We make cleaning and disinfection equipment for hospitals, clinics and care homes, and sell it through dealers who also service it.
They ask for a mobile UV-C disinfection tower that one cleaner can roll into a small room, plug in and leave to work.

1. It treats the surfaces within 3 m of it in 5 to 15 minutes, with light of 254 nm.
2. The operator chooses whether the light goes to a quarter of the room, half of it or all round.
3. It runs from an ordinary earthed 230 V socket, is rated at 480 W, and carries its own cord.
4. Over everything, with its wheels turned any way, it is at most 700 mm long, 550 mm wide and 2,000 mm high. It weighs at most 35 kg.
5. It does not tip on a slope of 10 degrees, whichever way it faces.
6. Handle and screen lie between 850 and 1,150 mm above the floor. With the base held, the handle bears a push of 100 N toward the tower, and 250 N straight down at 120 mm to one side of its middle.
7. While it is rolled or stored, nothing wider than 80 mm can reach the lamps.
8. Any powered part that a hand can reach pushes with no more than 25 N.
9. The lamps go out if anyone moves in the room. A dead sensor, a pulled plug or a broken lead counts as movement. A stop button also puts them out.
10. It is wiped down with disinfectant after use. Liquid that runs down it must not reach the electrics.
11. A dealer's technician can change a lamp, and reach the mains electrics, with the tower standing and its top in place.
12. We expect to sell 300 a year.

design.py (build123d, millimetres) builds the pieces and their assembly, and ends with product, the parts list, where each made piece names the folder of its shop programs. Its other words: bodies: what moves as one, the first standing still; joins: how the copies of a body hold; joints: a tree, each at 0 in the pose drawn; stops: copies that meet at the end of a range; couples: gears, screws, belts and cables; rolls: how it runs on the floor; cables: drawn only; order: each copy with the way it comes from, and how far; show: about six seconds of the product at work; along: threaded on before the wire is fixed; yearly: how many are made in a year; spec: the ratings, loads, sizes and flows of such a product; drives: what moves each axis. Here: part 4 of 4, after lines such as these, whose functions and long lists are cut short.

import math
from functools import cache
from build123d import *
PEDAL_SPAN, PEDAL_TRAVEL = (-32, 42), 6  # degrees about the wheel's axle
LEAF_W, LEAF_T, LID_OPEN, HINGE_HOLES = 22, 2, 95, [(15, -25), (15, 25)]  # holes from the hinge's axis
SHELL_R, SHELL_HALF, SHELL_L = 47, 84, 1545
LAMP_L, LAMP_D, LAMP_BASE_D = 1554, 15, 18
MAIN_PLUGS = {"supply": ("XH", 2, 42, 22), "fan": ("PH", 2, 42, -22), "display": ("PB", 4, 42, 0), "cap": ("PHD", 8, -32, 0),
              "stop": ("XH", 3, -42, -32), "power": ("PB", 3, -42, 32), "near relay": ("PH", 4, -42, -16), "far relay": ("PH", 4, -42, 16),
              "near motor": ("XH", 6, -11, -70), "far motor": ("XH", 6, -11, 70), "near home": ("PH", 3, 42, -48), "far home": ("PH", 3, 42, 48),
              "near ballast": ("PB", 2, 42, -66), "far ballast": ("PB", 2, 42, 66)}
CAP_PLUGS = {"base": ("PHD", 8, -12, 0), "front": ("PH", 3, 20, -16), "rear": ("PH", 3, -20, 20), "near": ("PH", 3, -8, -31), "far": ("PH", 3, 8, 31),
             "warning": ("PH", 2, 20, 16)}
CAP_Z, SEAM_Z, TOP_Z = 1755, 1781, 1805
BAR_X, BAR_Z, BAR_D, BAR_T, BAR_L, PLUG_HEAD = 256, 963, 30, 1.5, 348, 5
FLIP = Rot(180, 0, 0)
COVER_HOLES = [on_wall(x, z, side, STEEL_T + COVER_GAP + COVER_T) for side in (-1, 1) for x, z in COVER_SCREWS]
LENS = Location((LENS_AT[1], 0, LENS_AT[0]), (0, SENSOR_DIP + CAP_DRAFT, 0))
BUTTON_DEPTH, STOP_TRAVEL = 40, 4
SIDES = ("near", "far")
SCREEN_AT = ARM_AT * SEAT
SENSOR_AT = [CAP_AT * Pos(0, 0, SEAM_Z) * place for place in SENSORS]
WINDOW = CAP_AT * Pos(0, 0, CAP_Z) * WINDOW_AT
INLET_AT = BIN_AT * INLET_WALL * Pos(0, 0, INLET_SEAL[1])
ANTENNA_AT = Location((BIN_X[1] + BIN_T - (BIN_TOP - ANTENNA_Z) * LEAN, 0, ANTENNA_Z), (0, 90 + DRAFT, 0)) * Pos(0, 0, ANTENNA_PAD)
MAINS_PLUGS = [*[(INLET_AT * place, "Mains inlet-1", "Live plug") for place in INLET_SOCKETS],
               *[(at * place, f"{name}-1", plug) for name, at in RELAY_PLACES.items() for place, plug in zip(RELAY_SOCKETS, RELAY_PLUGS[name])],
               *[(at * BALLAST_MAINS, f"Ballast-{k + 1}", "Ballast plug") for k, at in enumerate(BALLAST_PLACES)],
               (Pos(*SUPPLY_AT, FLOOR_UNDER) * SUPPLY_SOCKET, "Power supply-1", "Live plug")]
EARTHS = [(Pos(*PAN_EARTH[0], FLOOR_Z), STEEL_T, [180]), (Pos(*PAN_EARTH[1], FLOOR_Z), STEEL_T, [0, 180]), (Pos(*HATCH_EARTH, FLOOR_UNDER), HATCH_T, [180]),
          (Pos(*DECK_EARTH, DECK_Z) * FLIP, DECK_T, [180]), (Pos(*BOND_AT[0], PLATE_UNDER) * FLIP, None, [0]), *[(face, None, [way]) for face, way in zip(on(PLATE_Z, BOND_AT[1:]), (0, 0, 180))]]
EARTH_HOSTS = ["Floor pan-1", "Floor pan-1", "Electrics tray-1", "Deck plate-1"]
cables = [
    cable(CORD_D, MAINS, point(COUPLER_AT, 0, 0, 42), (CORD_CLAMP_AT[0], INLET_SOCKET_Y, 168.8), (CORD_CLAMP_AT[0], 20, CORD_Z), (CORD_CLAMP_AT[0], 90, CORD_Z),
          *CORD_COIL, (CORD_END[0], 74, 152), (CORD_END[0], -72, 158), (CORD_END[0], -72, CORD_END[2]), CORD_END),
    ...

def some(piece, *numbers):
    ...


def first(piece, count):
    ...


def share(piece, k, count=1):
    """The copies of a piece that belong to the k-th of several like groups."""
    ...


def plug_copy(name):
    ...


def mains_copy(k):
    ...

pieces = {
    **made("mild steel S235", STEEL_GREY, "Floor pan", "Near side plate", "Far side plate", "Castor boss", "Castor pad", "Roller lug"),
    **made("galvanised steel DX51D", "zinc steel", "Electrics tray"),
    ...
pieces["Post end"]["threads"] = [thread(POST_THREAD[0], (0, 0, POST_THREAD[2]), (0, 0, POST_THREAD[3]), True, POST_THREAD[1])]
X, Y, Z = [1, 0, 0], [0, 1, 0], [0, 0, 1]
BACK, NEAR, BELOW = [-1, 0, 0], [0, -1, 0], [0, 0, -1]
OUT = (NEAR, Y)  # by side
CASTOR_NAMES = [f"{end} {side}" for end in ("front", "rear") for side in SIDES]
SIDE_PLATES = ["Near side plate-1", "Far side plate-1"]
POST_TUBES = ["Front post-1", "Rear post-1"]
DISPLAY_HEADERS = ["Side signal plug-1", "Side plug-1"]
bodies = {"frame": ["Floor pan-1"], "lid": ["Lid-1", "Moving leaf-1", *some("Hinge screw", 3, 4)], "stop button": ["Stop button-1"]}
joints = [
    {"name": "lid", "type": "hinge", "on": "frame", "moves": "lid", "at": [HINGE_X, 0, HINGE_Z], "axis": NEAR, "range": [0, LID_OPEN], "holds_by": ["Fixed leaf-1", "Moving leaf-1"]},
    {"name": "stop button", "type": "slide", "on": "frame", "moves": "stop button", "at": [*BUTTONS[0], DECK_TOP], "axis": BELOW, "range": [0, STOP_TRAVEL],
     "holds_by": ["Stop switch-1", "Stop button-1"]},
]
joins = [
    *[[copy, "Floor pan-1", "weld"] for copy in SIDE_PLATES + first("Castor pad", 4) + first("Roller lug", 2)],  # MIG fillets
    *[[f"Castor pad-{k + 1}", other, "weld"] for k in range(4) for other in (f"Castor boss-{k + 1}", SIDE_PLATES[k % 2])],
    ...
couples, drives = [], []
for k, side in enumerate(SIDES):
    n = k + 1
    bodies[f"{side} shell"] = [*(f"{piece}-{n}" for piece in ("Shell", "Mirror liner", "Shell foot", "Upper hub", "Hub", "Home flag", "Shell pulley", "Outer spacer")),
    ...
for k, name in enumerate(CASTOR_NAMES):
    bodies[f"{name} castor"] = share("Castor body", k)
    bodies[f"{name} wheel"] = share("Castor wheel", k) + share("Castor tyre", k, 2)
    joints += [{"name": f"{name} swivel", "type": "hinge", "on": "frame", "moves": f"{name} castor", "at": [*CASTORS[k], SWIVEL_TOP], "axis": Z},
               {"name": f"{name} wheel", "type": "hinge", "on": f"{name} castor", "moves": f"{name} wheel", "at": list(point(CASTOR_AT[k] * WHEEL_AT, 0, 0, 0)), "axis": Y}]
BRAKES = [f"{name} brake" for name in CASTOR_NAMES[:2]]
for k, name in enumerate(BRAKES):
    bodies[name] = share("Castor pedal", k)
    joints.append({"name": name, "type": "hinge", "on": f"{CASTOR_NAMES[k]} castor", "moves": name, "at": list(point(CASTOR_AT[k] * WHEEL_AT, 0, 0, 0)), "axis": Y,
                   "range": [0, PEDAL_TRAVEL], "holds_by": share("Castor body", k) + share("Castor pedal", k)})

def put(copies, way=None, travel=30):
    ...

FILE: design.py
def group(name, steps, way=Z, travel=150):
    return [{"group": name, "steps": steps}, put(f"@{name}", way, travel)]


def outward(place):
    return [round(v, 4) for v in place.z_axis.direction]


def earth_steps(k, travel=15):
    face, sheet, ways = EARTHS[k]
    before, out = sum(len(e[2]) for e in EARTHS[:k]), outward(face)
    stack = [put(f"Earth terminal-{before + n + 1}", out, travel) for n in range(len(ways))] + [put(f"Lock washer-{k + 1}", out, travel)]
    if sheet:
        return [put(f"Earth stud-{k + 1}", outward(face * FLIP), 15), *stack, put(f"Earth nut-{k + 1}", out, travel)]
    return [*stack, put(f"Bond screw-{k + 1 - len(EARTH_HOSTS)}", out, travel)]


def bearing(k, level):
    return some("Bearing inner", 3 * k + level) + some("Bearing outer", 3 * k + level)


def drive_steps(k):
    n = k + 1
    return [
        *group(f"spindle {n}", [put(f"Spindle-{n}"), put(f"Lamp socket-{n}", Z), put(f"Socket screw-{n}", X)]), put(share("Spindle screw", k, 3), Z, 80),
        *group(f"hub {n}", [put(f"Hub-{n}"), put(bearing(k, 2), BELOW, 45), put(f"Inner spacer-{n}", BELOW, 45), put(f"Outer spacer-{n}", BELOW, 45), put(bearing(k, 1), BELOW),
                            put(f"Home flag-{n}", BELOW), put(f"Shell pulley-{n}", BELOW), put(share("Pulley screw", k, 4), BELOW)]),
        put(f"Circlip-{n}", Z),
        *group(f"motor {n}", [put([f"Motor-{n}", f"Motor rotor-{n}"]), put(f"Motor bracket-{n}", Z), put(share("Motor screw", k, 4), Z),
                              put(f"Motor pulley-{n}", Z), put(f"Pulley set screw-{n}", X)]),
        {"put": [f"Belt-{n}"], "in_place": "wound"}, put(share("Bracket screw", k, 4), Z),
        *group(f"home switch {n}", [put(f"Switch bracket-{n}"), put(share("Switch nut", k, 2), Y), put(f"Home switch-{n}", NEAR), put(share("Switch screw", k, 2), NEAR)], X, 50),
        put(share("Switch foot screw", k, 2), Z, 45),
    ]


def collar_steps(k):
    n = k + 1
    return [put(share("Collar spacer", k, 3), Z, 60),
            *group(f"collar {n}", [put(f"Hub collar-{n}"), put(f"Earth brush-{n}", Z, 40), put(f"Brush nut-{n}", BELOW)], Z, 50), put(share("Collar screw", k, 3), Z)]


def shell_steps(k):
    """The foot's screws are driven straight down, before the upper hub closes the shell."""
    n, screws = k + 1, share("Shell screw", k, 6)
    return [*group(f"shell {n}", [put(f"Shell-{n}"), put(f"Shell foot-{n}", BELOW), put(screws[:3], BELOW), put(f"Mirror liner-{n}", Z, SHELL_L + 10)], Z, SHELL_L + 50),
            put(share("Wave washer", k, 3), Z), put(share("Foot screw", k, 3), Z), put(f"Lamp boot-{n}", Z),
            *group(f"upper hub {n}", [put(f"Upper hub-{n}"), put(bearing(k, 3), Z)], Z, 30), put(screws[3:], Z)]


def plug_in(*plugs):
    return [put(mains_copy(k), outward(MAINS_PLUGS[k][0]), 15) for k in plugs]


SEAT_UP, INLET_OUT, INLET_IN = outward(SCREEN_AT), outward(INLET_AT), outward(INLET_AT * FLIP)
# Service, with the tower standing and the shells and cap in place:
#   A lamp is lifted 12 against its spring and swung out at its foot, with its boot. Fuses and cord lie under the lid. The fan's filter pulls off.
#   The tray with ballasts, supply, fan and main board is unscrewed with an L-key, let down to the floor and slid out to the far side.
#     After 150 the two mains plugs that tie it to the chassis are pulled, and the others as they come into the open.
#   Seven screws free the deck plate, which lifts past the shells and bares belts' tensioners, motors, relays and switches.
# Only a new belt, bearing or lamp socket needs the cap and that shell off.
order = [
    put("Floor pan-1"), put(first("Floor nut", 6), Z, 60), put(some("Floor nut", *range(7, 13)), BELOW),
    *[step for n in range(1, 5) for step in group(f"castor seat {n}", [put(f"Castor pad-{n}"), put(f"Castor boss-{n}", Z)], Z, 30)], put(first("Roller lug", 2), Z),
    *[step for k in (0, 1) for step in group(f"{SIDES[k]} side", [put(SIDE_PLATES[k]), put(some("Flange nut", k + 1, k + 3), BELOW, 90),
                                                                  put(share("Cover nut", k, 4), outward(COVER_HOLES[4 * k] * FLIP), 50)], OUT[k], 50)],
    *earth_steps(0, 100), *earth_steps(1, 100),
    # The tray goes in while the bare chassis lies on the bench
    *group("electrics", [put("Electrics tray-1"), put(first("Tray nut", 8) + first("Fan stud", 4) + first("Board standoff", 5), BELOW, 40), *earth_steps(2),
                         put(first("Ballast", 2), Z, 60), put(first("Ballast screw", 8), Z, 60), put("Power supply-1", Z, 60), put(first("Supply screw", 2), BELOW),
                         put("Fan-1", Z, 60), put(first("Fan nut", 4), Z, 60),
                         *group("main board", [put("Main board-1"), put([plug_copy(name) for name in MAIN_PLUGS], Z)]), put(first("Main board screw", 5), Z, 60)], BELOW, 50),
    put(first("Tray screw", 6), BELOW), put("Fan filter-1", BELOW), *plug_in(6, 7, 8), put(first("Lamp plug", 2), BACK, 15),
    *[put(share("Castor stem", k) + bodies[f"{name} castor"] + bodies.get(f"{name} brake", []) + bodies[f"{name} wheel"], BELOW, 40) for k, name in enumerate(CASTOR_NAMES)],
    # The drive plate's and the posts' leads are plugged in as it comes down
    *group("drives", [put("Drive plate-1"), put(first("Dowel", 2), Z), *drive_steps(0), *drive_steps(1), put(["Near relay-1", "Far relay-1"], Z), put(first("Relay screw", 4), Z, 40),
                      *plug_in(2, 3, 4, 5), *[step for k in range(len(EARTH_HOSTS), len(EARTHS)) for step in earth_steps(k)],
                      *[step for k in (0, 1) for step in group(f"post {k + 1}", [put(POST_TUBES[k]), put(share("Post foot", k), BELOW, 40), put(share("Post end", k), Z)])],
                      put(first("Post screw", 8), Z, 80), *collar_steps(0), *collar_steps(1), put(first("Deck spacer", 5) + first("Frame spacer", 6), Z, 70)]),
    put(first("Plate screw", 4), Z),
    *group("bin", [put("Cord bin-1"), *group("inlet bracket", [put("Inlet bracket-1"), put(first("Inlet nut", 2), INLET_IN)], INLET_IN, 30),
                   *group("inlet", [put("Mains inlet-1"), put("Inlet seal-1", INLET_IN, 50)], INLET_OUT, 50), put(first("Inlet screw", 2), INLET_OUT),
                   *plug_in(0, 1), *[put(copy, outward(ANTENNA_AT)) for copy in ("Antenna pad-1", "Antenna-1")]]),
    *[put(copies, Z, 110) for copies in (first("Sealing washer", 4), first("Bin screw", 4), first("Inlet bracket washer", 2), first("Inlet bracket screw", 2), "Drain grommet-1")],
    {"put": ["Cord coupler-1"], "path": [[25 * v for v in INLET_OUT], [0, 0, 60]]},
    *[put(copies, Z, 110) for copies in ("Cord clamp-1", first("Cord clamp screw", 2), "Wall plug-1")],
    *group("deck frame", [put("Deck frame-1"), put(first("Deck standoff", 2), BELOW)], Z, TOP_Z), put(first("Frame screw", 6), Z),
    # The cover is let down on to the frame before its screws are tightened
    *[put(share("Cover cushion", k, 4), outward(COVER_HOLES[4 * k])) for k in (0, 1)],
    put("Base cover-1", Z, TOP_Z), *[put(share("Cover screw", k, 4), outward(COVER_HOLES[4 * k])) for k in (0, 1)],
    *group("deck", [put("Deck plate-1"), *earth_steps(3), put(["Stop switch-1", "Stop button-1"], Z, 50), put("Power button-1", Z, 50), put(first("Button nut", 2), BELOW, 45),
                    put(["Fixed leaf-1", "Moving leaf-1"], BELOW), put(share("Hinge screw", 0, 2), Z), put("Lid-1", Z), put(share("Hinge screw", 1, 2), Z),
                    put("Deck gasket-1", BELOW, 50)], Z, TOP_Z),
    put(first("Deck screw", 7), Z),
    *[put(f"{piece}-{k + 1}", OUT[k], 70) for k in (0, 1) for piece in ("Roller sleeve", "Roller", "Roller washer", "Roller bolt", "Roller cap")],
    put("Post grommet-1", X),
    *group("arm", [put("Arm-1"),
                   *group("crossbar", [put("Crossbar-1"), put("Bar plug-1", NEAR), put("Bar plug-2", Y)], BELOW, 40), put("Bar clamp-1", BELOW), put(first("Bar screw", 2), BELOW),
                   put("Screen housing-1", SEAT_UP), put(first("Screen screw", 4), SEAT_UP, 40), put("Screen grommet-1", SEAT_UP),
                   *group("display board", [put("Display board-1"), put(DISPLAY_HEADERS, SEAT_UP)], SEAT_UP, 40),
                   put(first("Display board screw", 4), SEAT_UP), put("Touch screen-1", SEAT_UP)], NEAR, 60),
    put("Arm clamp-1", Y), put(first("Arm screw", 4), Y), put("Arm coupler-1", Y), put("Arm cover-1", Y), put(first("Arm cover screw", 3), Y),
    *shell_steps(0), *shell_steps(1),
    *group("cap tray", [put("Cap tray-1"), put("Warning LED-1", outward(WINDOW)), put("Warning window-1", outward(WINDOW))]), put(first("Post nut", 2), Z),
    put("Cap grommet-1", Z),
    *[put([f"Lamp tube-{n}", f"Lamp base-{n}", f"Lamp top-{n}"], Z, LAMP_L + 50) for n in (1, 2)],
    *[put(first(piece, 2), Z, 40) for piece in ("Upper stub", "Lamp cup", "Lamp spring", "Spring housing")], put(first("Stub screw", 6), Z),
    *group("cap board", [put("Cap board-1"), put([plug_copy(name) for name in CAP_PLUGS], Z)]), put(first("Cap board screw", 4), Z), put(first("Cap spacer", 4), Z),
    *group("cap cover", [put("Cap cover-1"), *[step for k, place in enumerate(SENSOR_AT) for step in group(
        f"sensor {k + 1}", [put(share("Sensor hood", k)), put(share("Motion sensor", k), outward(place * LENS))], outward(place), 30)]]),
    put(first("Cap screw", 4), Z),
]

product = {
    "name": "Mobile UV-C disinfection tower",
    "yearly": 300,
    "pieces": pieces,
    "bodies": bodies,
    "joins": joins,
    "joints": joints,
    "stops": [{"joint": "lid", "at": 0, "between": ["Lid-1", "Base cover-1"]}, {"joint": "lid", "at": LID_OPEN, "between": ["Moving leaf-1", "Fixed leaf-1"]},
              *[{"joint": "stop button", "at": at, "between": ["Stop button-1", "Stop switch-1"]} for at in (0, STOP_TRAVEL)],
              *[{"joint": name, "at": at, "between": bodies[name] + share("Castor body", k)} for k, name in enumerate(BRAKES) for at in (0, PEDAL_TRAVEL)]],
    "couples": couples,
    "drives": drives,
    "rolls": {"along": X, "wheels": [[f"{name} wheel", f"Castor tyre-{2 * k + 1}"] for k, name in enumerate(CASTOR_NAMES)]},
    "cables": cables,
    "order": order,
    "show": [{"move": {"roll": -300}, "seconds": 1}, {"move": {name: PEDAL_TRAVEL for name in BRAKES}, "seconds": 0.3},
             {"move": {"near shell": 90, "far shell": -90}, "seconds": 1}, {"light": True, "seconds": 0.4},
             {"move": {"near shell": 180, "far shell": -180}, "seconds": 1}, {"move": {"near shell": 720, "far shell": -720}, "seconds": 2.6, "steady": True}],
    "spec": {"grams": 26000,
             "size": [None, None, TOP_Z], "volts": 230, "watts": 480,
             "loads": [{"on": "Crossbar-1", "newtons": 100, "way": BACK, "at": [BAR_X, 0, BAR_Z]}, {"on": "Crossbar-1", "newtons": 250, "way": BELOW, "at": [BAR_X, 120, BAR_Z]}]},
}
